Hand-over note after the visit to the appliance maker's main plant.

They move parts between lines on wheeled carts that people push by hand. They want a driverless towing vehicle that drives under a cart, hooks it from below and tows it. The group runs and repairs its own machines, and would take about 120 a year.

- **Work:** tow a 500 kg cart at 0.8 m/s and run at 1 m/s empty. Carts need up to 10 % of their weight to start. Ramps of 5 %, taken forwards and backwards; floor steps of 5 mm; dry, sealed concrete.
- **Stopping:** within 1 m from 0.8 m/s with a full cart, also down the ramp.
- **Carts (fixed):** the catch has two slots, 400 mm apart on the centre line, for 30 mm pins. Its underside is 320 mm above the floor, and nothing else may touch it. Guide rails stand 600 mm apart, 260 to 290 mm above the floor. Carts are often parked badly, so a pin may meet solid steel; nothing may break.
- **Size:** at most 1,200 mm long, and able to turn on the spot in a 1,300 mm aisle. At most 400 kg, for their lift table.
- **Energy:** 6 hours of a mixed shift. Their 48 V docks have two sprung brushes, 64 mm apart and 125 mm above the floor, standing out 40 mm.
- **Breakdown:** with a dead battery, staff must still free the cart and push the machine aside.
- **Repair:** their fitters have hand tools and a hoist. A worn drive wheel or motor must be changed within an hour.
- **Safety:** people walk everywhere. ISO 3691-4 applies, in both directions of travel.
- **Price:** they will pay about EUR 16,000 each. Downtime and spares matter more to them than looks.

The designer's answer:

**What the tyres have to hold**

The cart rolls on its own wheels, so it gives my drive wheels no weight. Everything I pull with has to come from the vehicle's own mass.

The worst start is on the ramp. The cart takes 10 % of its weight to start and 5 % for the slope: 500 × 9.81 × 0.15 = 740 N. The vehicle adds its own slope force, 350 × 9.81 × 0.05 = 170 N, and I allow 100 N for its rolling. That makes about 1,010 N at the tyres.

At a friction of 0.5 this needs about 2,000 N on the driven wheels, so a light machine is ruled out. I aim at 350 kg, below the lift table's 400.

**Where the wheels go**

A single steered wheel in the nose is cheap, but the machine then turns about its rear axle. At 1,050 mm long, with that axle 110 mm from the tail, the nose sweeps a radius of at least 940 mm, and the aisle is 1,300 wide. So I use two driven wheels at mid-length, 460 mm apart, which steer by their difference in speed, and four swivel casters at the corners. The furthest bumper corner then turns in a circle of 1,140 mm.

Six points on the floor need springing. With the casters 830 mm apart, a 5 % break lifts the middle 415 × tan 1.43° = 10 mm off the floor, and rigid drive wheels would hang there. Each wheel therefore sits on a trailing arm that lets it drop 18 mm and rise 15.

The coil spring gives 6 N/mm and is compressed by 108 mm, about 650 N. It acts 320 mm from the pivot and the wheel 210 mm, so the wheel gets 990 N, plus 175 N from the module's own weight: 1,160 N each. At the wheel the rate is only 14 N/mm, so 10 mm of drop costs 140 N.

I put the pivot low, 48 mm above the floor. Pull changes the wheels' load by 48/210 = 23 % of itself, upwards when driving forwards. The ramp start then needs a friction of 1,010 / (2,320 + 230) = 0.40 forwards, and 1,010 / (2,320 − 230) = 0.48 backwards. The reverse sets the spring's length: one 10 mm shorter would leave 1,070 N on each wheel, and backing up would need 0.53, more than the 0.5 I count on.

**Drive modules**

1,010 N on a radius of 85 mm is 43 N m per wheel. A 750 W servo motor of 2.4 N m through a 24:1 planetary wheel reducer gives 48 rated and 97 peak after losses, and 3,000 rpm becomes 1.11 m/s. The reducer's nose reaches 30 mm into the wheel, so both motors fit in line across the body with 16 mm between their tails. The reducer's taper roller bearings carry the wheel; their rating under a side load has to be confirmed with the supplier.

The arm is milled from C45, with reducer seat and pivot bored in one set-up. The wheel runs 64 mm outboard of the arm, so of the two PTFE-lined pivot bushes, 66 mm apart, the worse loaded one takes about 1,280 N standing: 3 MPa on 20 × 20 mm. The tyre is TPU, moulded onto a turned hub. At 240 a year it is the only part I give a mould.

For the fitters, the clevis and the spring's foot are screwed under the base. Six M8 screws and three motor plugs release the whole module downwards, with its spring still set. Nobody may work beneath a machine that hangs on the hoist, so each of their workshops gets two trestles, 500 mm high and rated for 500 kg each, and a jack that carries the 22 kg module as it comes out. The trestles' bars are 40 mm wide and 500 long: they bear on the base plates inside the skirt, between the casters and the modules.

**Buying weight by the plate**

A folded sheet frame could be made strong enough, but it would have to be ballasted back to the same mass. At this price I don't pay for a frame and then for ballast. The chassis is mostly 25 mm S235 plate, laser-cut, tabbed and welded, with the drive modules' holes drilled after welding. Cast weights would need patterns, which 120 machines don't repay.

The cart pulls 330 mm above the floor and lifts the nose. I open windows in the rear plates and weld plate and bar into the front, which puts the centre of gravity an estimated 21 mm ahead of the axle. Taking moments about the rear casters, the front pair then keeps about 220 N in the ramp start.

The shell is one welded skirt of 2 mm sheet that drops over the chassis and is held by eight screws from below. Under a separate rim, a gap 30 mm high gives two lidars in opposite corners their view all round. Rollers in the rim meet the cart's rails.

**A pin that may hit steel**

A motor that pushes the pin up directly would stall, or bend something, under a badly parked cart. So a spring of about 110 N raises each pin, and a worm gearmotor's crank only presses it down. A blocked pin waits for its slot. The stroke is 45 mm, from 5 below the deck to 40 above, and takes half a turn: 1.5 s at 20 rpm.

Lowering against a leaning cart sets the motor. The leaning pin bears on the bushes' outer ends, 56 mm apart. With 740 N at the catch and a friction of 0.12, they resist with about 230 N, the catch with 90 and the spring with 140. On a crank of 25 mm that is 11.5 N m, against 12 rated and 18 peak. The worm holds without a brake.

If both drives pull at their peak on one pin, it carries 2 × 97 / 0.085 = 2,280 N, 45 mm above its upper bush. The 30 mm pin then sees 39 MPa. It is 42CrMo4, hardened, ground and chromed for wear. The pin unit hangs from a 20 mm bridge between the chassis walls and comes out upwards.

**Power, leads and a dead machine**

A 48 V, 30 Ah battery holds 1,440 Wh. It lies in the rear bay, the drives' electronics above the motors and the controller in front. The 48 V leads run along the right wall, most signal leads along the left. The motor cables run forward toward the arm pivots before they rise, because the arms move less there.

Isolator, charging contacts, release key and a 24 V rescue socket sit on a panel bolted to the chassis, so the rear cover carries no lead. With 24 V from outside, the key lowers the pins or opens the brakes.

Assembly goes from the chassis up: casters, drive modules from below, electrics, pin units, the wired shell, then rim and deck.

**Against the brief**

- **Towing:** torque met, 43 of 48 N m. Grip forwards to be tested; it needs 0.40. Backing up the ramp needs 0.48. That is only 0.02 below a friction I assume, so reversing has to be tested on their ramp. At its foot the drop takes 140 N from each wheel, and with the whole slope still against it a start there needs 1,010 / (2,090 − 280) = 0.56, more than the 0.5 I count on: missed. Each wheel needs at least 105 N more there before I release the machine, which takes springs about 12 mm longer; the load left on the casters then has to be worked out anew.
- **Speed:** met, 1.11 m/s against 1 empty and 0.8 towing.
- **Breaks and steps:** the wheels' travel is met for one at a time, 10 and 5 mm against 15 up and 18 down. Apart from the wheels and casters, the lowest rigid parts are 23 mm above the floor. Starting a full cart against a step is to be tested.
- **Stopping:** to be tested. At the foot of the ramp, at 0.5, the tyres hold 920 N and the slope takes 420. The 850 kg train then needs 0.54 m, and 0.3 s of reaction adds 0.24.
- **Cart:** met on the level: 309 mm over the handles under a catch at 320, pins 400 apart and up to 340, 584 over the rollers between rails 600 apart. At a ramp's break the 11 mm gap and the pins' 20 mm of reach change with the cart's wheelbase: to be tested.
- **Blocked pin:** met; under the catch it presses only with its spring, about 140 N.
- **Length, turning, mass:** met, at 1,050 mm of 1,200, 1,140 mm of 1,300 and 350 kg of 400.
- **Running time:** to be tested. 1,440 Wh gives just 6 h at an estimated mean of 240 W, with nothing in reserve. It has to get a larger battery, unless the buyer can say that the shift leaves time to charge at the docks. Towing without a break lasts an estimated 4 h.
- **Dock:** met; the contacts are 64 mm apart and 125 above the floor, and lie 23 mm behind the bumper's face, where brushes that stand out 40 reach them.
- **Dead battery:** freeing the cart is met, but it needs a 24 V source. The force to push the machine, which turns the motors through their reducers, is to be tested.
- **Repair within an hour:** to be tested; the hoist has to set the machine down on its trestles before anyone works beneath it, and the jack has to carry the module out; both take time from the hour.
- **ISO 3691-4:** missed. Both ends have a stop button and a bumper, but the lidars are specified by their field outputs, not by a safety rating. That has to be settled before release: both must give way to safety laser scanners rated PL d, set low enough to see someone lying on the floor. These are larger and dearer, and more than the corners has to be laid out anew for them: the gap they look through must come down all round, to where the side weights, the screen, the stop buttons and the rear panel now block the view. The model that follows still has the lidars without a safety rating, and I release it only when that is put right.
- **Price:** not costed. Parts, labour and the safety scanners still have to be added up against the EUR 16,000. Plate as ballast, laser-cut parts, a single mould and catalogue drives serve it.

design.py (build123d, millimetres) builds the pieces and their assembly, and ends with product, the parts list, where each made piece names the folder of its shop programs. Its other words: bodies: what moves as one, the first standing still; joins: how the copies of a body hold; joints: a tree, each at 0 in the pose drawn; stops: copies that meet at the end of a range; couples: gears, screws, belts and cables; followers: pushed along until they touch; rolls: how it runs on the floor; springs: their two ends; cables: drawn only; order: each copy with the way it comes from, and how far; show: about six seconds of the product at work; along: threaded on before the wire is fixed; carries: the load of its use; yearly: how many are made in a year; spec: the ratings, loads, sizes and flows of such a product; drives: what moves each axis; tools: tool points with their payload. Part 1 of 4:

FILE: design.py
"""Lidar SLAM towing AGV: it drives under a cart, raises two pins into the cart's catch and tows 500 kg.
The screen end is the front and looks toward -y; +x is the robot's left. Copy 1 of a pair is the front or the left one."""
from functools import cache
from math import cos, hypot, radians, sin, tan

from build123d import *


# ---- Body
LENGTH, WIDTH, HEIGHT, CORNER = 1020, 580, 300, 90
SKIN_T, DECK_T = 2, 4
SKIRT_Z, SKIRT_RELIEF, LEDGE_Z, RIM_Z = 42, 6, 236, 266
SKIRT_GAPS = [(-420, -314), (-218, 120), (328, 420)]
DECK_W, DECK_L, DECK_R, DECK_GAP, SEAM_GAP, SEAM_AHEAD, EDGE_SLIT = 460, 900, 40, 1, 4, 47, 2
DECK_Z = HEIGHT - DECK_T
CORNER_X, CORNER_Y = WIDTH / 2 - CORNER, LENGTH / 2 - CORNER
NOTCH_YS, NOTCH_W, NOTCH_Z = (137, 415), 52, 283
SLIT_X, SLIT_W, SLIT_ZS = 197, 4, (271, 293)
RIM_WINDOW_ANGLE, RIM_WINDOW_ZS = 20, (281, 293)
RECESS_W, RECESS_Z, RECESS_DEPTH, RECESS_LEAN, RECESS_TOP = 260, 88, 24, 20, 294
SCREEN_W, SCREEN_H, SCREEN_BEZEL, SCREEN_BORDER, SCREEN_UP = 218, 138, 5, 4, 74
SCREEN_LAP, SCREEN_DEPTH, VESA = 6, 28, 75  # VESA 75 spacing
STOP_X, STOP_Z, GUARD_D, GUARD_W, GUARD_H, MUSHROOM_D = 172, 182, 78, 60, 26, 38
GUARD_SINK, GUARD_GAP, MUSHROOM_H = 15, 1, 24  # the guard stands 11 proud of the skin, so the bumper meets a wall first
BUTTON_X, BUTTON_Z, BUTTON_PITCH, BUTTON_D = 172, 99, 35, 27
PANEL_HOLE = 22.5  # IEC 60947-5-1 panel hole
LAMP_Z, LAMP_H, LAMP_ANGLE, LAMP_BACK, LAMP_SCREWS = 160, 96, 9, 74, 70
BUMPER_Z, BUMPER_H, BUMPER_T, BUMPER_END = 47, 26, 15, 30
BUMPER_SCREW_XS, BUMPER_LEAD_X = (-165, -55, 55, 165), 110
BUMPER_RAIL_T, BUMPER_RAIL_H, BUMPER_BARB = 4, 16, 0.6
CLINCH_D = 5.4  # the shank of an M4 self-clinching nut
HANDLE_L, HANDLE_W, HANDLE_H, HANDLE_SCREWS, HANDLE_YS = 84, 20, 9, 72, (-398, 376)
INSERT = (5, 4, 6)  # M4 heat-set insert: outside, thread, length
ROLLER_D, ROLLER_H, ROLLER_X = 50, 14, 267
LIDAR_OUT, LIDAR_W, LIDAR_BASE, LIDAR_HOLES, LIDAR_WELL = 59, 50, 36, 40, 48
HATCH, HATCH_Z, HATCH_WINDOW, HATCH_SCREWS = (270, 146), 153, (236, 112), (254, 130)
SERVICE_POST_H, SERVICE_W, SERVICE_ZS, SERVICE_STEP = 55, 268, (88, 222), (-41, 162)  # the service panel stands on the rear wall, behind the hatch; x as seen from behind
SERVICE_POSTS = [(-126, 138), (126, 138), (126, 214), (-32, 214)]
SERVICE_ROW_Z, ISOLATOR_X, RELEASE_AT, RESCUE_AT, KEY_OPENING = 185, 78, (-100, 125), (100, 115), 32
FLANGE_UNIT_D, FLANGE_UNIT_DEPTH, FLANGE_UNIT_T, FLANGE_UNIT_SCREWS, FLANGE_UNIT_POLES = 44, 30, 3, 60, 20
CHARGE_Z, CHARGE_L, CHARGE_H, CHARGE_T, CHARGE_SCREWS, CHARGE_WINDOW = 125, 160, 64, 8, (132, 30), (116, 36)
CONTACT_X, CONTACT_L, CONTACT_W, CONTACT_T, CONTACT_SINK = 32, 50, 34, 5, 4  # they lie 10 behind the hatch's face, and the dock's sprung brushes reach in
CONTACT_SCREWS, TERMINAL_D, TERMINAL_H, LUG_T, LUG_L, LUG_TURNS = [(-17, 9), (17, -9)], 14, 17, 1.5, 22, (0, 20)

# ---- Chassis
PLATE_T, POST_T, WALL_T, FIT_UP, WELD_GAP = 25, 15, 10, 0.5, 0.2
BASE_Z, BASE_INSET = 45, 6
BASE_TOP = BASE_Z + PLATE_T
WALL_OUT, WALL_END = 228, 434
WALL_IN, WALL_X = WALL_OUT - PLATE_T, WALL_OUT - PLATE_T / 2
ARCH_W, ARCH_Z = 190, 225
MOTOR_GAP, WHEEL_GAP, PLUG_RELIEF = 72, 90, (208, 130)
BULKHEAD_Y, BULKHEAD_TOP = 239, 274
BAY_Y = BULKHEAD_Y + PLATE_T
TAB_L, TAB_H, WALL_TAB_Y, BULKHEAD_TAB_X = 30, 12, 155, 60
CASTER_X, CASTER_Y, CASTER_H, CASTER_HOLES, CASTER_WELL, CASTER_PLATE_W = 190, 415, 102, 74, 142, 556
CASTER_WHEEL_D, CASTER_TRAIL, CASTER_TOP_T, CASTER_PAD = 75, 22, 6, 100
REAR_WINDOW_W, REAR_WINDOW_YS, BATTERY_WINDOW = 188, (284, 456), (270, 108)
NOSE_WEIGHT_W, NOSE_WEIGHT_YS, NOSE_WING_W, NOSE_WING_YS = 228, (272, 440), 540, (298, 340)
SIDE_WEIGHT, SIDE_WEIGHT_Y = (50, 160, 100), 349
BAY_Z = CASTER_H + PLATE_T
BAY_HOLE_X, BAY_HOLE_YS = 174, (290, 394)
LIFT_Y = 305  # four M10 holes in the walls' tops take DIN 580 eye bolts, under the end panels
SHELL_LUG_X, SHELL_LUG_Y, SHELL_LUG_L, SHELL_LUG_W, SHELL_LUG_T, SHELL_LUG_HOLE = 155, 112, 26, 30, 8, 16
RIM_LUG_YS, RIM_LUG_L, RIM_LUG_W, RIM_LUG_T, RIM_LUG_HOLE = (-368, 0, 368), 62, 40, 8, 14
PORT_L, PORT_W, GROMMET_T = 64, 32, 3
LANE_X, LANE_Z, LANE_PITCH, END_PORT_X, END_PORT_Z = 157, 243, 7, 170, 185
POST_NOTCH = (182, 226)  # open toward the screen, for a hand and the shell's leads
LIDAR_PORT_XS, LIDAR_PORT_Z = (160, 191), 270
ANTENNA_Y, ANTENNA_Z, ANTENNA_SCREWS = 340, 252, 56
STRAP_Y = 120

# ---- Drive
WHEEL_D, WHEEL_W, TRACK = 170, 50, 460
AXLE_Z = WHEEL_D / 2
HUB_D, HUB_POCKET_D, HUB_POCKET, HUB_SEAT, HUB_WEB, HUB_HOLE = 155, 100, 27, 30, 9, 32
RIDGE_D, RIDGE_ZS = 158, (20, 30)  # knurled, it locks the tyre
RATIO, REDUCER_D, REDUCER_FLANGE_D, REDUCER_PCD, REDUCER_FLANGE_T, REDUCER_BACK = 24, 90, 118, 109, 8, 24
OUTPUT_D, OUTPUT_PCD = 63, 50  # ISO 9409-1-50 circle
MOTOR_W, MOTOR_L, MOTOR_SPIGOT, MOTOR_PCD, MOTOR_SHAFT, MOTOR_FLANGE_T = 80, 140, 70, 90, 19, 10  # 80 servo flange
MOTOR_SOCKETS = {"power": (64, 18), "brake": (92, 12), "encoder": (116, 12)}  # behind the flange, across
MOTOR_SOCKET_H, MOTOR_PLUG_L, MOTOR_PLUG_GRIP = 14, 48, 10
ARM_X, ARM_W, ARM_WEB, ARM_RING_R, ARM_BOSS_R, ARM_RECESS, ARM_FILLET = 166, 44, 16, 62, 22, 132, 12
# The pivot is low and far from the axle, so pull changes the wheel's load by only 23 % of itself.
# The wheel drops 18 and rises 15; a break of 3 degrees in the floor takes 10, a step 5.
PIVOT_Y, PIVOT_Z, PIVOT_D, PIVOT_PLAY, SWING = -210, 48, 20, 0.02, (-5, 4)
PIVOT_HEAD, PIVOT_GROOVE, PIVOT_RELIEF = (25, 2), (18, 8.4), (19.4, 2)
TAIL_ZS, TAIL_END, SPRING_Y, TAIL_HOLE = (85, 105), 24, 110, 34
BUSH_D, BUSH_L, BUSH_PLAY, BUSH_LEAD_IN = 23, 20, 0.03, 0.8  # ISO 3547 wrapped bush
THRUST_D, THRUST_T, THRUST_SEAT_D, THRUST_SINK, FORK_PLAY = 36, 1.5, 36.2, 0.8, 0.2  # ISO 6525 thrust washer
FOOT_T, FOOT_SINK, MODULE_ROOM = 20, 9, 3  # clevis and spring foot are screwed under the base, and the module drops out through it
CLEVIS_W, CLEVIS_TOP, CLEVIS_EAR, CLEVIS_THROAT, CLEVIS_BACK = 88, 21, 20, 32, 88
CLEVIS_GAP = ARM_W + 2 * (THRUST_T - THRUST_SINK + FORK_PLAY)
CLEVIS_BOLTS, CLEVIS_DOWELS = [(-30, -42), (30, -42), (-14, -76), (14, -76)], [(-34, -76), (34, -76)]
DOWEL_SLOT_L, DOWEL_SLOT_W, DOWEL_SLOT_DEPTH = 10, 8.04, 14  # one dowel places the clevis; the other, in this slot, only sets its heading
FOOT_W, FOOT_YS, FOOT_BOLTS = 92, (-20, 64), [(-20, 48), (20, 48)]
SPRING = dict(wire=5.5, outer=58, active_coils=10.5, free_length=217, fitted_length=109)  # 6 N/mm: 1160 N and 14 N/mm at the wheel
SEAT_T, SEAT_BORE, SEAT_SHANK, SEAT_PLAY, PILOT_D, PILOT_H = 4, 29, 19, 0.2, 46, 6
STUD_D, STUD_FOOT, STUD_SHANK, STUD_L, STUD_RELIEF, STUD_BAR = 16, 17, 152, 197, (9.4, 4), (6, 134)
CAP_T, CAP_SPIGOT_D, CAP_SPIGOT_L, CAP_BORE, CAP_THREAD, CAP_KEY, BUFFER_T = 10, 40, 69, 16.5, 18, 40, 10
SEAT_Z = TAIL_ZS[1] + SEAT_T
CAP_Z = SEAT_Z + SPRING["fitted_length"]
REDUCER_X = ARM_X + ARM_W / 2 - ARM_WEB
MOTOR_X = REDUCER_X - REDUCER_BACK
HUB_X = (TRACK - WHEEL_W) / 2
OUTPUT_L = HUB_X + HUB_SEAT - REDUCER_X

# ---- Towing pins
PIN_Y, PIN_D, PIN_PROUD, PIN_CHAMFER, STROKE = 200, 30, 40, 1.5, 45
COLLAR_D, COLLAR_SCREWS, COLLAR_CAP_PCD, GLAND_D = 64, (72, 50), 50, 36
DECK_SCREWS = [(s * x, y) for s in (-1, 1) for x in (145, 212) for y in (-32, 32)]
CORNER_SCREW_X, CORNER_SCREW_Y = 222, 55
BRIDGE_W, BRIDGE_T, BRIDGE_BOLT_Y, BRIDGE_SINK = 124, 20, 14, 9
BRIDGE_Z = DECK_Z - BRIDGE_T
COLLAR_L, COLLAR_W, COLLAR_Z, COLLAR_NECK_Z = 98, 70, 243, 229
PIN_BUSH_D, PIN_BUSH_LS, PIN_BUSH_FLANGE = 34, (20, 24), (42, 2)  # ISO 3547 wrapped bushes, the upper one plain and the lower one flanged
WIPER_D, WIPER_H, WIPER_LIP, WIPER_Z, GLAND_BORES = 40, 5, 2, 286, (31, 35)  # the lip stays on the pin when that is down
FRAME_T, FRAME_TOP, FRAME_FLOOR, FRAME_SCREW_Y, FRAME_SCREW_Z = 4, 272, 86, 12, 258
SLIDER_ZS, SLIDER_XS, SLIDER_W, WING_X, WING_Z = (187, 217), (-47, 34.5), 58, 21, 212
PIN_END_D, PIN_END_Z, PIN_GROOVE, PIN_ROOT, PIN_PLAY, PIN_END_PLAY = 24, 182, (20, 6.4), 0.8, 0.06, 0.05
PIN_LEAD_IN, PIN_LEAD_IN_L = 0.7, 2  # the pin goes in from above, and this cone at its shoulder opens the wiper's lip
SLIDER_MID = sum(SLIDER_ZS) / 2
# The raised pin rests against a rubber ring, and the crank lifts clear of the slider: a pin that springs up into the catch strikes the ring, not the follower.
FOLLOWER_D, FOLLOWER_W, FOLLOWER_WASHER, FOLLOWER_LIFT = 22, 7, 1.6, 5  # a 608 ball bearing
THROW = (STROKE + FOLLOWER_LIFT) / 2
CRANK_X, CRANK_T, CRANK_W, CRANK_Z = 36, 12, 26, WING_Z + FOLLOWER_LIFT + FOLLOWER_D / 2 - THROW
GEARMOTOR_HOLES, GEARMOTOR_SHAFT, KEY_W, KEYWAY = [(u, v) for u in (18, -38) for v in (-20, 20)], 12, 4, 7.8  # DIN 6885 key 4 x 4
GUIDE_Y, SWITCH_Y, SWITCH_PLATE_Z = -14, 14, 134
SWITCH_LEAD, SLOT_ENDS = 3, (-STROKE - 2, FOLLOWER_LIFT + 1)  # a switch sees the slider's edge over the last 3 of the stroke; the slot's ends lie beyond the crank's reach
PIN_SPRING = dict(wire=2.8, outer=34, active_coils=13, free_length=170, fitted_length=SLIDER_ZS[0] - FRAME_FLOOR)  # 110 N with the pin up, 180 N with it down
POST_D, POST_H, POST_THREAD = 26, 44, 14

# ---- Electrics
TRAY_T, SHEET_T, EAR_T = 2, 4, 4
BATTERY, BATTERY_PLAY, BATTERY_STRAP_W, BATTERY_STRAP_T = (310, 140, 155), 0.5, 30, 3
MAT_T, MAT_FITTED = 5, 3.5  # foam, which the straps squeeze by 30 %
BAY_MID = sum(BAY_HOLE_YS) / 2
BATTERY_Z = BAY_Z + TRAY_T + MAT_FITTED
POWER_W, POWER_YS, POWER_TAIL_W, POWER_TAIL_Y, POWER_POST_H = 400, (-132, 72), 300, 161, 100
POWER_POSTS = [(s * x, y) for x, y in ((130, -100), (138, 152)) for s in (-1, 1)]
WHEEL_GUARD_L, WHEEL_GUARD_H, WHEEL_GUARD_FOOT, WHEEL_GUARD_HOLES = 204, 54, (179, 140), [(187, y) for y in (-50, 50)]
CONTROL_PLATE, CONTROL_T, CONTROL_SCREWS = (384, 134), 6, [(x, s * y) for x, y in ((182, 58), (-170, 52)) for s in (-1, 1)]
POWER_Z, CONTROL_Z = BASE_TOP + POWER_POST_H + SHEET_T, BAY_Z + CONTROL_T
BOARD, BOARD_T, BOARD_AT, BOARD_STANDOFF = (160, 100), 1.6, (46, 88), 12
BOARD_HOLES = [(x, y) for x in (-75, 0, 75) for y in (-45, 45)]
BOARD_Z = POWER_Z - SHEET_T + BOARD_STANDOFF
BOARD_SOCKETS = {"rescue": (-48, -42), "supply": (-20, -42), "safety relay": (13, -42), "controller": (42, -42), "front pin": (-56, 42), "rear pin": (-20, 42), "charge contactor": (16, 42),
                 "release": (32, 42), "drive 1": (45, 42), "drive 2": (59, 42), "front stop": (45, 19), "rear stop": (57, 19),
                 "switch 1": (73, -24), "switch 2": (73, -10), "switch 3": (73, 4), "switch 4": (73, 18)}
# A unit on a plate: its body, its screw holes, its places on the plate and the sockets on its top.
SERVO = dict(size=(100, 120, 36), holes=[(x, y) for x in (-38, 38) for y in (-66, 66)], at=[(72, -52), (-72, -52)],
             sockets={"power": (0, -36), "brake": (-24, -36), "encoder": (24, -36), "plus": (-16, 40), "minus": (16, 40), "logic": (38, 40), "in": (-30, 2), "out": (30, 2), "stop in": (-10, 2), "stop out": (10, 2)})
CONTACTOR = dict(size=(38, 38, 44), holes=[(0, -25), (0, 25)], at=[(-157, -52), (-157, 30)], sockets={"in": (7, 11), "out": (7, -11), "coil and mirror": (-11, 0)})
PRECHARGE = dict(size=(30, 70, 28), holes=[(0, -41), (0, 41)], at=[(0, -52)], sockets={"in": (-8, 24), "out": (8, 24), "coil": (0, -24)})
FUSE = dict(size=(76, 64, 30), holes=[(0, -38), (0, 38)], at=[(-84, 68)], sockets={"in": (0, 22), "out": (0, -22), "charge": (-24, -22), "branch": (24, -22)})  # two MIDI fuses, 41 x 12, and a blade fuse lie side by side
BUS_BAR = dict(size=(66, 20, 20), holes=[(-39, 0), (39, 0)], at=[(-84, 128)], sockets={k: (13 * (2 - k), 0) for k in range(5)})
CONTROLLER = dict(size=(180, 100, 58), holes=[(x, y) for x in (-70, 70) for y in (-56, 56)], at=[(98, 0)], sockets={k: (24 * (k % 7 - 3), 44 * (k // 7) - 32) for k in range(14)})
SOUNDER = dict(size=(36, 44, 40), holes=[(0, -28), (0, 28)], at=[(-165, 0)], sockets={"in": (0, 14)})
# The rail runs along the robot, so its tall units stand between the bulkhead's ports with their vents free; width, length and height are the catalogues'.
EDGE_RELAY = dict(size=(22.5, 99, 114), at=(-45.25, 0), sockets={"front": (0, 40), "out": (0, -22), "rear": (0, -40)})
RELAY_SOCKETS = ("rear stop", "service", "rear lidar", "board", "controller", "torque off", "edges", "precharge", "front lidar", "contactor", "front stop")
SAFETY_RELAY = dict(size=(45, 101, 120), at=(-11.5, 0), sockets={name: (14 * (k % 3 - 1), (-42, -24, 24, 42)[k // 3]) for k, name in enumerate(RELAY_SOCKETS)})
CONVERTER = dict(size=(40, 125, 113.5), at=(36.5, 0), sockets={"plus": (-10, 54), "minus": (10, 54), "out": (-10, -54), "on": (10, -54)})
END_CLAMP, END_CLAMP_XS = dict(size=(5.5, 48, 33), sockets={}), (-59.25, 13.75, 59.25)
RAIL_X, RAIL_L, RAIL_SCREWS, RAIL_UNIT_Z, SOCKET_H = -60, 126, 60, 4, 6
SHELL_SOCKET = dict(size=(48, 26, 30), holes=[(-30, 0), (30, 0)], sockets={})
SHELL_SOCKET_AT, SHELL_PLUG_H, SHELL_PLUG_NOSE = (80, 188), 24, (36, 14, 10)

CLEAR = {3: 3.4, 4: 4.5, 5: 5.5, 6: 6.6, 8: 9, 10: 11, 12: 13.5}
PITCH = {3: 0.5, 4: 0.7, 5: 0.8, 6: 1, 8: 1.25, 10: 1.5, 12: 1.75}
CORE = {3: 2.5, 4: 3.3, 5: 4.2, 6: 5, 8: 6.8, 10: 8.5, 12: 10.2}
UP, DOWN, CUT = (Align.CENTER, Align.CENTER, Align.MIN), (Align.CENTER, Align.CENTER, Align.MAX), Mode.SUBTRACT
X, Y, Z = Vector(1, 0, 0), Vector(0, 1, 0), Vector(0, 0, 1)


# ---- Features
def on(at, normal, x_dir=None):
    """A place whose z looks along normal."""
    return Plane(origin=at, z_dir=normal, x_dir=x_dir or (Y if abs(Vector(normal).X) > 0.9 else X)).location


def grid(w, h):
    return [(x, y) for x in (-w / 2, w / 2) for y in (-h / 2, h / 2)]


def ring(pcd, count, start):
    return [(pcd / 2 * cos(radians(start + 360 * k / count)), pcd / 2 * sin(radians(start + 360 * k / count))) for k in range(count)]


def span(u0, u1, v0, v1, r=0, mode=Mode.ADD):
    with Locations(((u0 + u1) / 2, (v0 + v1) / 2)):
        RectangleRounded(abs(u1 - u0), abs(v1 - v0), r, mode=mode) if r else Rectangle(abs(u1 - u0), abs(v1 - v0), mode=mode)


def block(x0, x1, y0, y1, z0, z1, mode=Mode.ADD):
    with Locations(((x0 + x1) / 2, (y0 + y1) / 2, (z0 + z1) / 2)):
        Box(abs(x1 - x0), abs(y1 - y0), abs(z1 - z0), mode=mode)


def disc(d, z0, z1, mode=Mode.ADD):
    with Locations((0, 0, min(z0, z1))):
        Cylinder(d / 2, abs(z1 - z0), align=UP, mode=mode)


def drill(d, depth):
    Cylinder(d / 2, depth, align=DOWN, mode=CUT)


def blind_thread(d, depth):
    drill(d, depth)
    drill(CORE[d], depth + 3 * PITCH[d])


def countersink(d, depth):
    drill(CLEAR[d], depth)
    Cone(0, 1.12 * d, 1.12 * d, align=DOWN, mode=CUT)


def half_section(*points):
    """The half section (radius, height) of a turned piece."""
    return Face(Wire.make_polygon([(r, 0, z) for r, z in points]))


def bent(path, t, plane):
    """The section of sheet t thick whose middle follows path, with an inner radius of t."""
    p = [Vector(*q) for q in path]
    ways = [(b - a).normalized() for a, b in zip(p, p[1:])]
    normals = [Z.cross(w) for w in ways]
    mitres = [normals[0], *((a + b) / (1 + a.dot(b)) for a, b in zip(normals, normals[1:])), normals[-1]]
    face = Face(Wire.make_polygon([q + m * t / 2 for q, m in zip(p, mitres)] + [q - m * t / 2 for q, m in zip(p, mitres)][::-1]))
    for k in range(1, len(p) - 1):
        inward = mitres[k] * (t / 2 if ways[k - 1].cross(ways[k]).Z > 0 else -t / 2)
        for corner, r in ((p[k] + inward, t), (p[k] - inward, 2 * t)):
            face = face.fillet_2d(r, [face.vertices().sort_by_distance(corner)[0]])
    return plane * face


def body_outline(inset=0, mode=Mode.ADD):
    RectangleRounded(WIDTH - 2 * inset, LENGTH - 2 * inset, CORNER - inset, mode=mode)


def wedge(angle):
    """A sector about a corner's diagonal, which is its x."""
    Polygon((0, 0), *[(1.2 * CORNER, s * 1.2 * CORNER * tan(radians(angle / 2))) for s in (-1, 1)], align=None)


def port(rotation=0, grow=0, mode=CUT):
    SlotOverall(PORT_L + 2 * grow, PORT_W + 2 * grow, rotation=rotation, mode=mode)


def side_view(foot):
    """Sketch plane of a plate that stands along the robot: y and height above the floor."""
    return Plane((0, 0, -foot), Y, X)


def end_view(foot):
    """Sketch plane of a plate that stands across the robot: x and height above the floor."""
    return Plane((0, 0, -foot), X, -Y)


# ---- Places
ENDS = [Rot(0, 0, 180), Rot(0, 0, 0)]  # half a turn takes what is at the rear to the front
SIDES = (1, -1)
CORNERS = [Pos(sx * CORNER_X, sy * CORNER_Y) * Rot(0, 0, a) for sx, sy, a in ((-1, -1, 225), (1, 1, 45), (1, -1, 315), (-1, 1, 135))]
LIDARS = [c * Pos(LIDAR_OUT, 0) for c in CORNERS[:2]]
FACES = [e * on((0, LENGTH / 2, 0), Y, -X) for e in ENDS]  # the end faces seen from outside: x to the right, y up
STOPS = [f * Pos(-STOP_X, STOP_Z, -GUARD_SINK) for f in FACES]
BUTTONS = [FACES[0] * Pos(BUTTON_X, BUTTON_Z + k * BUTTON_PITCH) for k in range(4)]
BUMPER_SCREWS = [f * Pos(x, BUMPER_Z + BUMPER_H / 2) for f in FACES for x in BUMPER_SCREW_XS]
BUMPER_LEADS = [f * Pos(-BUMPER_LEAD_X, BUMPER_Z + BUMPER_H / 2) for f in FACES]
HATCH_SEAT = FACES[1] * Pos(0, HATCH_Z)
HATCH_FIXINGS = [HATCH_SEAT * Pos(*p) for p in grid(*HATCH_SCREWS)]
SERVICE = on((0, WALL_END + SERVICE_POST_H + SHEET_T, 0), Y, -X)  # the service panel's face, seen from behind
ISOLATOR, CHARGE_SOCKET, RELEASE, RESCUE, CHARGER = [SERVICE * Pos(*p) for p in ((ISOLATOR_X, SERVICE_ROW_Z), (0, SERVICE_ROW_Z), RELEASE_AT, RESCUE_AT, (0, CHARGE_Z))]
SERVICE_FEET = [SERVICE * Pos(*p, -SHEET_T - SERVICE_POST_H) for p in SERVICE_POSTS]
FLANGE_FIXINGS = [p * Pos(s * FLANGE_UNIT_SCREWS / 2, 0) for p in (ISOLATOR, CHARGE_SOCKET) for s in SIDES]
CONTACTS = [CHARGER * Pos(s * CONTACT_X, 0, CHARGE_T - CONTACT_SINK + CONTACT_T) for s in SIDES]
LUGS = [c * Pos(0, 0, -CONTACT_T - TERMINAL_H) * Rot(0, 0, turn) * Rot(180, 0, 0) for c, turn in zip(CONTACTS, LUG_TURNS)]
SHELL_PLUG = on((SHELL_SOCKET_AT[0], WALL_END, SHELL_SOCKET_AT[1]), Y)
LAMPS = [c * on((LAMP_BACK, 0, LAMP_Z), X, Y) for c in CORNERS]
RECESS_Y = RECESS_DEPTH - LENGTH / 2
SCREEN = on((0, RECESS_Y, RECESS_Z), (0, -cos(radians(RECESS_LEAN)), sin(radians(RECESS_LEAN)))) * Pos(0, SCREEN_UP)
SHELL_LUGS = [e * p for e in ENDS for s in SIDES for p in (Pos(s * SHELL_LUG_X, LENGTH / 2 - SKIN_T) * Rot(0, 0, 90), Pos(s * (WIDTH / 2 - SKIN_T), SHELL_LUG_Y) * Rot(0, 0, 90 - 90 * s))]
RIM_LUGS = [e * Pos(WALL_X, y, DECK_Z) for e in ENDS for y in RIM_LUG_YS]
ROLLERS = [e * Pos(ROLLER_X, y, NOTCH_Z) for e in ENDS for y in (-NOTCH_YS[1], -NOTCH_YS[0], NOTCH_YS[1])]
CASTERS = [Pos(s * CASTER_X, e * CASTER_Y, CASTER_H) for e in (-1, 1) for s in SIDES]
AXLES = [Pos(0, 0, AXLE_Z) * Rot(0, 90 * s, 0) for s in SIDES]  # z runs out along the axle from the robot's middle
MOTOR_PLUGS = {name: [a * on((0, MOTOR_PLUG_GRIP - MOTOR_W / 2 - MOTOR_SOCKET_H, MOTOR_X - back), -Y) for a in AXLES] for name, (back, _) in MOTOR_SOCKETS.items()}
CLEVISES = [Pos(s * ARM_X, PIVOT_Y, BASE_Z) for s in SIDES]
PIVOTS = [Pos(s * ARM_X, PIVOT_Y, PIVOT_Z) * Rot(0, 90 * s, 0) for s in SIDES]
STUDS = [Pos(s * ARM_X, SPRING_Y) for s in SIDES]
PINS = [e * Pos(0, PIN_Y) for e in ENDS]
GEARMOTOR = on((COLLAR_L / 2 + FRAME_T, 0, CRANK_Z), -X, Z)
FOLLOWER = on((CRANK_X, 0, CRANK_Z + THROW), -X, Z)
SWITCHES = [on((-COLLAR_L / 2, SWITCH_Y, z), -X) for z in (SLIDER_ZS[1] - SWITCH_LEAD, SLIDER_ZS[0] - STROKE + SWITCH_LEAD)]
FRAME_SCREWS = [on((s * COLLAR_L / 2, y, FRAME_SCREW_Z), X * s) for s in SIDES for y in (-FRAME_SCREW_Y, FRAME_SCREW_Y)]
POWER, CONTROL = Pos(0, 0, POWER_Z), Pos(0, -BAY_MID, CONTROL_Z)
RAIL = CONTROL * Pos(RAIL_X, 0) * Rot(0, 0, 90)
ANTENNAS = [on((s * WALL_OUT, -ANTENNA_Y, ANTENNA_Z), X * s) for s in SIDES]
SEAMS = (-PIN_Y - SEAM_AHEAD, PIN_Y - SEAM_AHEAD)
PANEL_SCREWS = [(x, e * PIN_Y + y) for e in (-1, 1) for x, y in DECK_SCREWS] + grid(2 * CORNER_SCREW_X, 2 * (PIN_Y - CORNER_SCREW_Y))
BAY_HOLES = [(s * BAY_HOLE_X, y - BAY_MID) for y in BAY_HOLE_YS for s in SIDES]
FLIP = Rot(180, 0, 0)

# Middle lines of the bent pieces
RECESS_PATH = [(SKIN_T - LENGTH / 2, RECESS_Z - SKIN_T / 2),
               *[(RECESS_Y + SKIN_T / 2 / cos(radians(RECESS_LEAN)) + (z - RECESS_Z) * tan(radians(RECESS_LEAN)), z) for z in (RECESS_Z - SKIN_T / 2, RECESS_TOP)]]
CLAMP_PATH = [(s * (SCREEN_W / 2 + 4), z) for s, z in ((-1, -SKIN_T), (-1, -SCREEN_DEPTH - 1), (1, -SCREEN_DEPTH - 1), (1, -SKIN_T))]
LAMP_BRACKET_W = 24
LAMP_LEG = CORNER - SKIN_T - WELD_GAP - LAMP_BACK
LAMP_PATH = [(s * (LAMP_H / 2 + 7), z) for s, z in ((-1, LAMP_LEG), (-1, -1), (1, -1), (1, LAMP_LEG))]
STOP_PATH = [(s * (GUARD_W / 2 + GUARD_GAP + SKIN_T / 2), z) for s, z in ((-1, GUARD_SINK - SKIN_T - WELD_GAP), (-1, -1), (1, -1), (1, GUARD_SINK - SKIN_T - WELD_GAP))]
BRACKET_PATH = [(-25, -FRAME_T / 2), ((COLLAR_L + FRAME_T) / 2, -FRAME_T / 2), ((COLLAR_L + FRAME_T) / 2, FRAME_TOP - FRAME_FLOOR)]
TRAY_PATH = [(s * ((BATTERY[1] + TRAY_T) / 2 + BATTERY_PLAY), z) for s, z in ((-1, 24), (-1, 1), (1, 1), (1, 24))]
WHEEL_GUARD_PATH = [(WHEEL_GUARD_FOOT[0], TRAY_T / 2), ((POWER_W + TRAY_T) / 2, TRAY_T / 2), ((POWER_W + TRAY_T) / 2, WHEEL_GUARD_H)]
STRAP_LEG_X = (BATTERY[0] + BATTERY_STRAP_T) / 2 + BATTERY_PLAY
STRAP_HALF = [(BAY_HOLE_X + 12, BATTERY_STRAP_T / 2), (STRAP_LEG_X, BATTERY_STRAP_T / 2), (STRAP_LEG_X, MAT_FITTED + BATTERY[2] + BATTERY_STRAP_T / 2)]
STRAP_PATH = [(-x, z) for x, z in STRAP_HALF] + STRAP_HALF[::-1]


# ---- Chassis: thick plate, tabbed and welded; its weight holds the wheels' springs down
# The cart's pull lifts the nose, so the rear plates have windows and the front carries counterweights: the centre of gravity lies 21 ahead of the axle.
def base_half(end):
    """The front (-1) or rear (1) base plate, with the openings that the drive modules pass through."""
    mine = lambda places: [(p.position.X, p.position.Y) for p in places if p.position.Y * end > 0]
    well = SPRING["outer"] / 2 + MODULE_ROOM
    with BuildPart() as plate:
        with BuildSketch():
            body_outline(BASE_INSET)
            span(-WIDTH, WIDTH, end * MOTOR_GAP, -end * LENGTH, mode=CUT)
            with Locations(*mine(CASTERS)):
                Circle(CASTER_WELL / 2, mode=CUT)
            with Locations(*[(s * WALL_X, end * WALL_TAB_Y) for s in SIDES]):
                Rectangle(PLATE_T + 2 * FIT_UP, TAB_L + 2 * FIT_UP, mode=CUT)
            with Locations(*[(s * BULKHEAD_TAB_X, end * (BULKHEAD_Y + PLATE_T / 2)) for s in SIDES]):
                Rectangle(TAB_L + 2 * FIT_UP, PLATE_T + 2 * FIT_UP, mode=CUT)
            with Locations(*mine(BUMPER_LEADS)):
                RectangleRounded(24, 72, 10, mode=CUT)
            for s in SIDES:
                span(s * ARM_X, s * WIDTH, 0, end * WHEEL_GAP, mode=CUT)
                if end < 0:
                    span(s * ARM_X - ARM_W / 2 - MODULE_ROOM, s * ARM_X + ARM_W / 2 + MODULE_ROOM, 0, PIVOT_Y, mode=CUT)
                    with Locations((s * ARM_X, PIVOT_Y)):
                        RectangleRounded(CLEVIS_W + 2 * (PIVOT_HEAD[1] + MODULE_ROOM), 2 * (ARM_BOSS_R + MODULE_ROOM), 4, mode=CUT)
                else:
                    span(s * ARM_X - well, s * ARM_X + well, 0, SPRING_Y + well, 20, CUT)
        extrude(amount=PLATE_T)
        with Locations((0, 0, PLATE_T)):
            with Locations(*mine(p * Pos(-SHELL_LUG_HOLE, 0) for p in SHELL_LUGS)):
                drill(CLEAR[6], PLATE_T)
            with Locations(*mine(Pos(*p) for p in POWER_POSTS)):
                drill(6, PLATE_T)
    return plate.part


def make_front_base():
    with BuildPart() as plate:
        add(base_half(-1))
        with BuildSketch():  # the motors' plugs and leads dip into this relief as the wheels drop
            span(-PLUG_RELIEF[0] / 2, PLUG_RELIEF[0] / 2, -PLUG_RELIEF[1], 0, 12)
        extrude(amount=PLATE_T, mode=CUT)
        with Locations(*[(s * ARM_X, PIVOT_Y) for s in SIDES]):
            with Locations(*[Pos(*p) * FLIP for p in CLEVIS_BOLTS]):
                blind_thread(8, 16)
            with Locations(*CLEVIS_DOWELS):
                disc(8, 0, PLATE_T, CUT)
    return plate.part


def make_rear_base():
    with BuildPart() as plate:
        add(base_half(1))
        with BuildSketch():
            span(-REAR_WINDOW_W / 2, REAR_WINDOW_W / 2, *REAR_WINDOW_YS, 20)
            for s in SIDES:
                span(s * CASTER_X - CASTER_WELL / 2, s * CASTER_X + CASTER_WELL / 2, REAR_WINDOW_YS[0], CASTER_Y + 20, 20)
        extrude(amount=PLATE_T, mode=CUT)
        with Locations(*[stud * Pos(*p) * FLIP for stud in STUDS for p in FOOT_BOLTS]):
            blind_thread(8, 16)
        with Locations((0, STRAP_Y, PLATE_T)):
            drill(6, PLATE_T)
    return plate.part


def make_long_wall():
    with BuildPart() as wall:
        with BuildSketch(side_view(BASE_TOP)):
            span(-WALL_END, WALL_END, BASE_TOP, DECK_Z)
            span(-ARCH_W / 2, ARCH_W / 2, 0, ARCH_Z, 30, CUT)
            for e in SIDES:
                span(e * BAY_Y, e * LENGTH, 0, BAY_Z, mode=CUT)
                span(e * WALL_TAB_Y - TAB_L / 2, e * WALL_TAB_Y + TAB_L / 2, BASE_TOP - TAB_H, BASE_TOP)
                span(e * PIN_Y - BRIDGE_W / 2 - 1, e * PIN_Y + BRIDGE_W / 2 + 1, BRIDGE_Z, HEIGHT, mode=CUT)
            for y in RIM_LUG_YS:
                span(y - RIM_LUG_W / 2 - 2, y + RIM_LUG_W / 2 + 2, DECK_Z - RIM_LUG_T, HEIGHT, mode=CUT)
        extrude(amount=PLATE_T / 2, both=True)
        with Locations(*[(0, e * PIN_Y + s * BRIDGE_BOLT_Y, BRIDGE_Z - BASE_TOP) for e in SIDES for s in SIDES], *[(0, y, DECK_Z - RIM_LUG_T - BASE_TOP) for y in RIM_LUG_YS]):
            blind_thread(8, 17)
        with Locations(*[(0, e * LIFT_Y, DECK_Z - BASE_TOP) for e in SIDES]):
            blind_thread(10, 20)
        with Locations(*[on((PLATE_T / 2, e * ANTENNA_Y, ANTENNA_Z - BASE_TOP), X) for e in SIDES]):
            drill(10, PLATE_T)
            with GridLocations(ANTENNA_SCREWS, 0, 2, 1):
                blind_thread(4, 9)
    return wall.part


def make_bulkhead():
    with BuildPart() as wall:
        with BuildSketch(end_view(BASE_TOP)):
            span(WELD_GAP - WALL_IN, WALL_IN - WELD_GAP, BASE_TOP, BULKHEAD_TOP)
            for s in SIDES:
                span(s * BULKHEAD_TAB_X - TAB_L / 2, s * BULKHEAD_TAB_X + TAB_L / 2, BASE_TOP - TAB_H, BASE_TOP)
            with Locations(*[(s * LANE_X, LANE_Z) for s in SIDES]):
                port()
        extrude(amount=PLATE_T / 2, both=True)
    return wall.part


def caster_plate(holes, window=None):
    """The floor of an end bay, with a pad that runs on over each caster."""
    with BuildPart() as plate:
        with BuildSketch():
            span(-CASTER_PLATE_W / 2, CASTER_PLATE_W / 2, BAY_Y - BAY_MID, WALL_END - BAY_MID)
            with Locations(*[(s * CASTER_X, CASTER_Y - BAY_MID) for s in SIDES]):
                RectangleRounded(CASTER_PAD, CASTER_PAD, 12)
            if window:
                RectangleRounded(*window, 20, mode=CUT)
        extrude(amount=-PLATE_T)
        with Locations(*[Pos(s * CASTER_X + x, CASTER_Y - BAY_MID + y, -PLATE_T) * FLIP for s in SIDES for x, y in grid(CASTER_HOLES, CASTER_HOLES)]):
            blind_thread(8, 16)
        with Locations(*holes):
            drill(6, PLATE_T)
    return plate.part


def make_front_caster_plate():
    return caster_plate([(-x, -y) for x, y in CONTROL_SCREWS])


def make_rear_caster_plate():
    """The battery's tray covers the window."""
    return caster_plate(BAY_HOLES, BATTERY_WINDOW)


def make_nose_weight():
    """It lies on the front base, between and behind the casters' wells."""
    with BuildPart() as weight:
        with BuildSketch():
            for width, (y0, y1) in ((NOSE_WEIGHT_W, NOSE_WEIGHT_YS), (NOSE_WING_W, NOSE_WING_YS)):
                span(-width / 2, width / 2, -y0, -y1, 6)
        extrude(amount=PLATE_T)
    return weight.part


def make_side_weight():
    with BuildPart() as weight:
        Box(*SIDE_WEIGHT, align=UP)
    return weight.part


def make_rear_wall():
    with BuildPart() as wall:
        with BuildSketch(end_view(BAY_Z)):
            span(WELD_GAP - WALL_IN, WALL_IN - WELD_GAP, BAY_Z, DECK_Z)
            span(*LIDAR_PORT_XS, LIDAR_PORT_Z, HEIGHT + 20, 8, CUT)
            with Locations(*[(s * END_PORT_X, END_PORT_Z) for s in SIDES]):
                port(90)
        extrude(amount=WALL_T / 2, both=True)
        for places, d in ((at([SHELL_PLUG], SHELL_SOCKET["holes"]), 4), (SERVICE_FEET, 6)):
            with Locations(*[Pos(0, WALL_T / 2 - WALL_END, -BAY_Z) * p for p in places]):
                drill(d, WALL_T)
    return wall.part


def make_front_post():
    with BuildPart() as post:
        with BuildSketch(end_view(BAY_Z)):
            span(RECESS_W / 2 + 5, WALL_IN - WELD_GAP, BAY_Z, DECK_Z)
            span(*LIDAR_PORT_XS, LIDAR_PORT_Z, HEIGHT + 20, 8, CUT)
            span(0, POST_NOTCH[0], 0, POST_NOTCH[1], 12, CUT)
        extrude(amount=POST_T / 2, both=True)
    return post.part


# ---- Shell: one welded skirt that drops over the chassis
def make_skin():
    with BuildPart() as skin:
        with BuildSketch():
            body_outline()
            body_outline(SKIN_T, CUT)
        extrude(amount=LEDGE_Z - SKIN_T - SKIRT_Z)
        with BuildSketch(*[Pos(0, 0, LAMP_Z - SKIRT_Z) * c for c in CORNERS]):
            wedge(LAMP_ANGLE)
        extrude(amount=LAMP_H / 2, both=True, mode=CUT)
        with Locations((0, 0, -SKIRT_Z)):
            for y0, y1 in SKIRT_GAPS:
                block(-WIDTH, WIDTH, y0, y1, 0, SKIRT_Z + SKIRT_RELIEF, CUT)
            block(-RECESS_W / 2, RECESS_W / 2, -LENGTH, 0, RECESS_Z, HEIGHT, CUT)
            with Locations(*BUTTONS):
                drill(PANEL_HOLE, SKIN_T)
            with Locations(*BUMPER_SCREWS, *HATCH_FIXINGS):
                drill(CLINCH_D, SKIN_T)
            with Locations(*BUMPER_LEADS):
                drill(10, SKIN_T)
        with BuildSketch(*[Pos(0, 0, -SKIRT_Z) * p for p in STOPS]):
            Circle(GUARD_D / 2 + GUARD_GAP)
            Rectangle(GUARD_W + 2 * GUARD_GAP, 2 * GUARD_D, mode=Mode.INTERSECT)
        extrude(amount=GUARD_H, mode=CUT)
        with BuildSketch(Pos(0, 0, -SKIRT_Z) * HATCH_SEAT):
            RectangleRounded(*HATCH_WINDOW, 6)
        extrude(amount=-SKIN_T, mode=CUT)
    return skin.part


def make_ledge():
    with BuildPart() as ledge:
        with BuildSketch():
            body_outline()
            RectangleRounded(2 * WALL_OUT + 3, 2 * WALL_END + 3, 2, mode=CUT)
            span(-RECESS_W / 2, RECESS_W / 2, -LENGTH, 0, mode=CUT)
            with Locations(*LIDARS):
                RectangleRounded(LIDAR_WELL, LIDAR_WELL, 4, mode=CUT)
        extrude(amount=-SKIN_T)
    return ledge.part


def make_screen_panel():
    with BuildPart() as panel:
        extrude(bent(RECESS_PATH, SKIN_T, Plane.YZ), RECESS_W / 2, both=True)
        with BuildSketch(SCREEN):
            RectangleRounded(SCREEN_W - 2 * SCREEN_LAP + 2, SCREEN_H - 2 * SCREEN_LAP + 2, 2)
        extrude(amount=-SKIN_T, mode=CUT)
    return panel.part


def make_screen_cheek():
    back = lambda z: (RECESS_DEPTH + 2 + (z - RECESS_Z) * tan(radians(RECESS_LEAN)), z)
    with BuildPart() as cheek:
        with BuildSketch(side_view(RECESS_Z)):
            Polygon((SKIN_T, RECESS_Z - SKIN_T), back(RECESS_Z - SKIN_T), back(LEDGE_Z - SKIN_T), (SKIN_T, LEDGE_Z - SKIN_T), align=None)
        extrude(amount=SKIN_T / 2, both=True)
    return cheek.part


def make_shell_lug():
    with BuildPart() as lug:
        with BuildSketch():
            span(-SHELL_LUG_L, 0, -SHELL_LUG_W / 2, SHELL_LUG_W / 2)
        extrude(amount=SHELL_LUG_T)
        with Locations((-SHELL_LUG_HOLE, 0, SHELL_LUG_T)):
            drill(6, SHELL_LUG_T)
    return lug.part


def make_lamp_bracket():
    with BuildPart() as bracket:
        extrude(bent(LAMP_PATH, SKIN_T, Plane.YZ), LAMP_BRACKET_W / 2, both=True)
        with Locations(on((0, 0, -LAMP_BACK), Y)):  # the legs' ends follow the skin
            Cylinder(LAMP_BACK + LAMP_LEG, HEIGHT, mode=Mode.INTERSECT)
        drill(8, SKIN_T)
        with GridLocations(0, LAMP_SCREWS, 1, 2):
            drill(CLEAR[4], SKIN_T)
    return bracket.part


def make_stop_bracket():
    """Welded behind the skin, it is the floor and the sides of the stop button's recess."""
    with BuildPart() as bracket:
        extrude(bent(STOP_PATH, SKIN_T, Plane.XZ), GUARD_D / 2 + GUARD_GAP, both=True)
        drill(PANEL_HOLE, SKIN_T)
    return bracket.part


def seen(frame, places):
    """Where the places lie on a face."""
    return [tuple((frame.inverse() * p).position)[:2] for p in places]


def make_rear_hatch():
    """A plain cover, with no lead on it: the service panel's units are worked through its openings, and with it off a hand reaches the shell's plug."""
    with BuildPart() as hatch:
        with BuildSketch():
            RectangleRounded(*HATCH, 8)
            with Locations((0, CHARGE_Z - HATCH_Z)):
                RectangleRounded(2 * CONTACT_X + CONTACT_L + 20, CONTACT_W + 12, 8, mode=CUT)
            with Locations((ISOLATOR_X / 2, SERVICE_ROW_Z - HATCH_Z)):
                SlotCenterToCenter(ISOLATOR_X, FLANGE_UNIT_D + 6, mode=CUT)
            for places, d in ((HATCH_FIXINGS, CLEAR[5]), ([RELEASE, RESCUE], KEY_OPENING)):
                with Locations(*seen(HATCH_SEAT, places)):
                    Circle(d / 2, mode=CUT)
        extrude(amount=SKIN_T)
    return hatch.part


def make_service_panel():
    """It is wired on the bench and bolted to the chassis before the shell drops over it, so no power lead ever hangs on a cover."""
    with BuildPart() as panel:
        with BuildSketch():
            span(-SERVICE_W / 2, SERVICE_W / 2, *SERVICE_ZS, 6)
            span(-SERVICE_W, SERVICE_STEP[0], SERVICE_STEP[1], HEIGHT, 6, CUT)
            with Locations((0, CHARGE_Z)):
                RectangleRounded(*CHARGE_WINDOW, 4, mode=CUT)
                with GridLocations(*CHARGE_SCREWS, 2, 2):
                    Circle(CLEAR[5] / 2, mode=CUT)
            for places, d in ((SERVICE_FEET, CLEAR[6]), ([ISOLATOR, CHARGE_SOCKET], FLANGE_UNIT_D + 1), (FLANGE_FIXINGS, 4), ([RELEASE, RESCUE], PANEL_HOLE)):
                with Locations(*seen(SERVICE, places)):
                    Circle(d / 2, mode=CUT)
        extrude(amount=-SHEET_T)
    return panel.part


def make_screen_clamp():
    with BuildPart() as clamp:
        extrude(bent(CLAMP_PATH, SKIN_T, Plane.XZ), 15, both=True)
        with Locations(*[(s * VESA / 2, 0, -SCREEN_DEPTH) for s in SIDES]):
            drill(CLEAR[4], SKIN_T)
    return clamp.part

def make_charging_block():
    with BuildPart() as plate:
        with BuildSketch():
            SlotOverall(CHARGE_L, CHARGE_H)
        extrude(amount=CHARGE_T)
        with BuildSketch(Plane.XY.offset(CHARGE_T)):
            with GridLocations(2 * CONTACT_X, 0, 2, 1):
                RectangleRounded(CONTACT_L + 0.6, CONTACT_W + 0.6, 5.3)
        extrude(amount=-CONTACT_SINK, mode=CUT)
        with Locations((0, 0, CHARGE_T)):
            with GridLocations(2 * CONTACT_X, 0, 2, 1):
                drill(TERMINAL_D + 1, CHARGE_T)
                with Locations(*CONTACT_SCREWS):
                    drill(CLEAR[5], CHARGE_T)
            with GridLocations(*CHARGE_SCREWS, 2, 2):
                countersink(5, CHARGE_T)
    return plate.part


def make_charging_contact():
    """Pad and terminal are one piece: the cable's lug is screwed onto the terminal's end, and no current passes the screws that hold the pad."""
    with BuildPart() as contact:
        with BuildSketch():
            RectangleRounded(CONTACT_L, CONTACT_W, 5)
        extrude(amount=-CONTACT_T)
        disc(TERMINAL_D, -CONTACT_T - TERMINAL_H, 0)
        with Locations(Pos(0, 0, -CONTACT_T - TERMINAL_H) * FLIP):
            blind_thread(6, 12)
        with Locations(*CONTACT_SCREWS):
            countersink(5, CONTACT_T)
    return contact.part


# ---- Rim and deck
def make_rim_top():
    with BuildPart() as top:
        with BuildSketch():
            body_outline()
            RectangleRounded(DECK_W, DECK_L, DECK_R, mode=CUT)
        extrude(amount=-DECK_T)
        with Locations(*LIDARS):
            drill(4.5, DECK_T)
            with GridLocations(LIDAR_HOLES, LIDAR_HOLES, 2, 2):
                countersink(3, DECK_T)
    return top.part


def make_rim_band():
    past = (NOTCH_YS[1] + NOTCH_W / 2 - CORNER_Y) / CORNER  # the end notches run on into the corners, radians
    with BuildPart() as band:
        with BuildSketch():
            body_outline()
            body_outline(SKIN_T, CUT)
        extrude(amount=DECK_Z - RIM_Z)
        with BuildSketch():
            with GridLocations(WIDTH, 2 * NOTCH_YS[0], 2, 2):
                Rectangle(20, NOTCH_W)
            for sx, sy in grid(2, 2):
                start, out = sy * (NOTCH_YS[1] - NOTCH_W / 2), CORNER_X + 1.2 * CORNER
                corners = [(sx * CORNER_X, start), (sx * out, start), (sx * out, sy * (CORNER_Y + 1.2 * CORNER * tan(past))), (sx * CORNER_X, sy * CORNER_Y)]
                Polygon(*corners[::int(sx * sy)], align=None)
        extrude(amount=NOTCH_Z - RIM_Z, mode=CUT)
        with BuildSketch(*[Pos(0, 0, RIM_WINDOW_ZS[0] - RIM_Z) * c for c in CORNERS[:2]]):
            wedge(RIM_WINDOW_ANGLE)
        extrude(amount=RIM_WINDOW_ZS[1] - RIM_WINDOW_ZS[0], mode=CUT)
        with Locations(*[(x, y, -RIM_Z) for x, y in grid(2 * SLIT_X, LENGTH)]):
            block(-SLIT_W / 2, SLIT_W / 2, -10, 10, *SLIT_ZS, CUT)
    return band.part


def make_rim_lug():
    with BuildPart() as lug:
        with BuildSketch():
            span(-RIM_LUG_HOLE, RIM_LUG_L - RIM_LUG_HOLE, -RIM_LUG_W / 2, RIM_LUG_W / 2, 4)
        extrude(amount=-RIM_LUG_T)
        countersink(8, RIM_LUG_T)
    return lug.part


BOSS_D, BOSS_H = 24, DECK_Z - NOTCH_Z


def make_roller_boss():
    with BuildPart() as boss:
        disc(BOSS_D, 0, BOSS_H)
        chamfer(boss.edges().filter_by(GeomType.CIRCLE).sort_by(Axis.Z)[0], 0.5)
        disc(8, 0, BOSS_H, CUT)
    return boss.part


def deck_panel(y0, y1):
    within = lambda points: [p for p in points if y0 < p[1] < y1]
    with BuildPart() as panel:
        with BuildSketch():
            RectangleRounded(DECK_W - 2 * DECK_GAP, DECK_L - 2 * DECK_GAP, DECK_R - DECK_GAP)
            span(-WIDTH, WIDTH, y0 + SEAM_GAP / 2, y1 - SEAM_GAP / 2, mode=Mode.INTERSECT)
            for pin in within([(0, -PIN_Y), (0, PIN_Y)]):
                with Locations(pin):
                    Circle(COLLAR_D / 2 + 0.5, mode=CUT)
                    with GridLocations(*COLLAR_SCREWS, 2, 2):
                        Circle(6, mode=CUT)
                    with GridLocations(DECK_W - 2 * DECK_GAP, 0, 2, 1):
                        Rectangle(2 * EDGE_SLIT, 2 * SEAM_AHEAD, mode=CUT)
            for at in within([(s * HANDLE_SCREWS / 2, y) for s in SIDES for y in HANDLE_YS]):
                with Locations(at):
                    Circle(CLEAR[4] / 2, mode=CUT)
        extrude(amount=-DECK_T)
        if screws := within(PANEL_SCREWS):
            with Locations(*screws):
                countersink(4, DECK_T)
    return panel.part


def make_front_panel():
    return deck_panel(-LENGTH, SEAMS[0])


def make_middle_panel():
    return deck_panel(*SEAMS)


def make_rear_panel():
    return deck_panel(SEAMS[1], LENGTH)


def make_handle():
    with BuildPart() as handle:
        Box(HANDLE_L, HANDLE_W, HANDLE_H, align=UP)
        fillet(handle.edges().filter_by(Axis.X).group_by(Axis.Z)[-1], 3.5)
        block(-HANDLE_SCREWS / 2 + 6, HANDLE_SCREWS / 2 - 6, -HANDLE_W, HANDLE_W / 2 - 5, 0, HANDLE_H - 4.5, CUT)  # fingertip grip
        with GridLocations(HANDLE_SCREWS, 0, 2, 1):
            disc(INSERT[0], 0, INSERT[2] + 1, CUT)
    return handle.part


# ---- Drive modules
def make_left_swing_arm():
    """Origin: the axle, at the arm's mid-plane."""
    y, z = PIVOT_Y, PIVOT_Z - AXLE_Z
    way, lean = Vector(y, z).normalized(), (ARM_RING_R - ARM_BOSS_R) / hypot(y, z)
    flanks = [way * lean + Z.cross(way) * s * (1 - lean ** 2) ** 0.5 for s in SIDES]
    low, high = (h - AXLE_Z for h in TAIL_ZS)
    with BuildPart() as arm:
        with BuildSketch(Plane.YZ) as outline:
            Circle(ARM_RING_R)
            span(0, SPRING_Y + TAIL_END, low, high)
            fillet([v for v in outline.vertices() if 0 < v.X < ARM_RING_R + 1], ARM_FILLET)
            fillet(outline.vertices().group_by(Axis.X)[-1], 3)
            with Locations((y, z)):
                Circle(ARM_BOSS_R)
            Polygon(flanks[1] * ARM_RING_R, Vector(y, z) + flanks[1] * ARM_BOSS_R, Vector(y, z) + flanks[0] * ARM_BOSS_R, flanks[0] * ARM_RING_R, align=None)
        extrude(amount=ARM_W / 2, both=True)
        block(-ARM_W, ARM_W / 2 - ARM_WEB, -ARM_RECESS / 2, ARM_RECESS / 2, -AXLE_Z, AXLE_Z, CUT)
        with Locations(on((ARM_W / 2, 0, 0), X)):
            drill(REDUCER_D, ARM_WEB)
        with Locations(*[on((s * ARM_W / 2, y, z), X * s) for s in SIDES]):
            drill(PIVOT_D, ARM_W / 2)
            drill(THRUST_SEAT_D, THRUST_SINK)
        mouths = arm.edges().filter_by(GeomType.CIRCLE).filter_by(lambda e: e.is_closed)
        chamfer([e for e in mouths if e.radius < THRUST_D / 2 or e.radius > ARM_BOSS_R and e.arc_center.X < ARM_W / 2 - 1], 0.5)
        with Locations(on((0, y, z - ARM_BOSS_R - 1), -Z)):
            drill(8, ARM_BOSS_R)
        with Locations(*[on((ARM_W / 2, u, v), X) for u, v in ring(REDUCER_PCD, 8, 22.5)]):
            drill(5, ARM_WEB)
        with Locations((0, SPRING_Y, high)):
            drill(TAIL_HOLE, high - low)
    return arm.part


def make_right_swing_arm():
    with BuildPart() as arm:
        add(mirror(make_left_swing_arm(), Plane.YZ, mode=Mode.PRIVATE))
    return arm.part


def foot_screw_hole():
    """A counterbored M8 hole up through a foot whose top is z = 0."""
    drill(CLEAR[8], FOOT_T)
    disc(14, -FOOT_T, FOOT_SINK - FOOT_T, CUT)


def make_pivot_clevis():
    """Origin: the face that seats under the base, at the pivot."""
    with BuildPart() as clevis:
        with BuildSketch(Plane.XY.offset(-FOOT_T)) as outline:
            span(-CLEVIS_W / 2, CLEVIS_W / 2, -CLEVIS_BACK, CLEVIS_EAR, 3)
            span(-CLEVIS_GAP / 2, CLEVIS_GAP / 2, -CLEVIS_THROAT, CLEVIS_BACK, 11, CUT)
            chamfer(outline.vertices().group_by(Axis.Y)[-1].filter_by(lambda v: abs(v.X) < CLEVIS_GAP / 2 + 1), 1)
        extrude(amount=FOOT_T + CLEVIS_TOP)
        block(-CLEVIS_W, CLEVIS_W, -2 * CLEVIS_BACK, -CLEVIS_EAR, 0, CLEVIS_TOP, CUT)
        with Locations(on((CLEVIS_W / 2, 0, PIVOT_Z - BASE_Z), X)):
            drill(BUSH_D, CLEVIS_W)
        chamfer(clevis.edges().filter_by(lambda e: e.is_closed and abs(e.arc_center.X) > CLEVIS_W / 2 - 1), BUSH_LEAD_IN)
        with Locations(*CLEVIS_BOLTS):
            foot_screw_hole()
        with Locations(CLEVIS_DOWELS[0]):
            drill(8, FOOT_T)
        with BuildSketch():
            with Locations(CLEVIS_DOWELS[1]):
                SlotOverall(DOWEL_SLOT_L, DOWEL_SLOT_W)
        extrude(amount=-DOWEL_SLOT_DEPTH, mode=CUT)
    return clevis.part


PIVOT_END = CLEVIS_W / 2 + FORK_PLAY


def make_pivot_pin():
    """It is pushed in by hand up to its head; a set screw in its groove holds it in the arm, and it turns in the clevis' two bushes."""
    r, g, w, n, (head_d, head_t) = (PIVOT_D - PIVOT_PLAY) / 2, PIVOT_GROOVE[0] / 2, PIVOT_GROOVE[1] / 2, PIVOT_RELIEF[0] / 2, PIVOT_HEAD
    tip, neck, top = -CLEVIS_W / 2, PIVOT_END - PIVOT_RELIEF[1], PIVOT_END + head_t
    with BuildPart() as pin:
        revolve(half_section((0, tip), (r - 1, tip), (r, tip + 1), (r, -w), (g, -w), (g, w), (r, w), (r, neck), (n, neck), (n, PIVOT_END), (head_d / 2, PIVOT_END), (head_d / 2, top), (0, top)), Axis.Z)
    return pin.part


def make_spring_foot():
    """Origin: the face that seats under the base, at the stud."""
    with BuildPart() as foot:
        with BuildSketch():
            span(-FOOT_W / 2, FOOT_W / 2, *FOOT_YS, 8)
        extrude(amount=-FOOT_T)
        drill(12, FOOT_T)
        with Locations(*FOOT_BOLTS):
            foot_screw_hole()
    return foot.part


def make_spring_seat():
    """Origin: the face on the arm's tail. The bore leaves the stud room through the whole swing."""
    bore, shank, flange, pilot, top = SEAT_BORE / 2, (TAIL_HOLE - SEAT_PLAY) / 2, SPRING["outer"] / 2, PILOT_D / 2, SEAT_T + PILOT_H
    with BuildPart() as seat:
        revolve(half_section((bore, -SEAT_SHANK), (shank - 0.5, -SEAT_SHANK), (shank, 0.5 - SEAT_SHANK), (shank, 0), (flange, 0), (flange, SEAT_T), (pilot, SEAT_T), (pilot, top - 1), (pilot - 1, top), (bore, top)), Axis.Z)
    return seat.part


def make_wheel_hub():
    r, p, o, h, web = HUB_D / 2, HUB_POCKET_D / 2, OUTPUT_D / 2, HUB_HOLE / 2, HUB_SEAT + HUB_WEB
    with BuildPart() as hub:
        revolve(half_section((p + 1, 0), (r, 0), (r, WHEEL_W), (p + 1, WHEEL_W), (p, WHEEL_W - 1), (p, web), (h, web), (h, HUB_SEAT), (o, HUB_SEAT),
                             (o, HUB_POCKET + 0.5), (o + 0.5, HUB_POCKET), (p, HUB_POCKET), (p, 1)), Axis.Z)
        revolve(half_section((r, RIDGE_ZS[0]), *[(RIDGE_D / 2, z) for z in RIDGE_ZS], (r, RIDGE_ZS[1])), Axis.Z)
        with Locations(*[(x, y, web) for x, y in ring(OUTPUT_PCD, 8, 0)]):
            drill(CLEAR[6], HUB_WEB)
    return hub.part


def make_tyre():
    """Polyurethane, moulded onto the hub."""
    with BuildPart() as tyre:
        disc(WHEEL_D, 0, WHEEL_W)
        fillet(tyre.edges().filter_by(GeomType.CIRCLE), 4)
        disc(HUB_D, 0, WHEEL_W, CUT)
        disc(RIDGE_D, *RIDGE_ZS, CUT)
    return tyre.part


def make_spring_stud():
    """M12 at both ends; a bar through the cross hole tightens it, with thread lock. Origin: the shoulder that seats on the spring foot."""
    neck, relief = STUD_RELIEF[0] / 2, STUD_RELIEF[1]
    with BuildPart() as stud:
        revolve(half_section((0, -STUD_FOOT), (4.8, -STUD_FOOT), (6, 1.2 - STUD_FOOT), (6, -relief), (neck, -relief), (neck, 0), (STUD_D / 2, 0), (STUD_D / 2, STUD_SHANK - 1), (STUD_D / 2 - 1, STUD_SHANK),
                             (neck, STUD_SHANK), (neck, STUD_SHANK + relief), (6, STUD_SHANK + relief), (6, STUD_L - 1.2), (4.8, STUD_L), (0, STUD_L)), Axis.Z)
        with Locations(on((0, STUD_D / 2, STUD_BAR[1]), Y)):
            drill(STUD_BAR[0], STUD_D)
    return stud.part
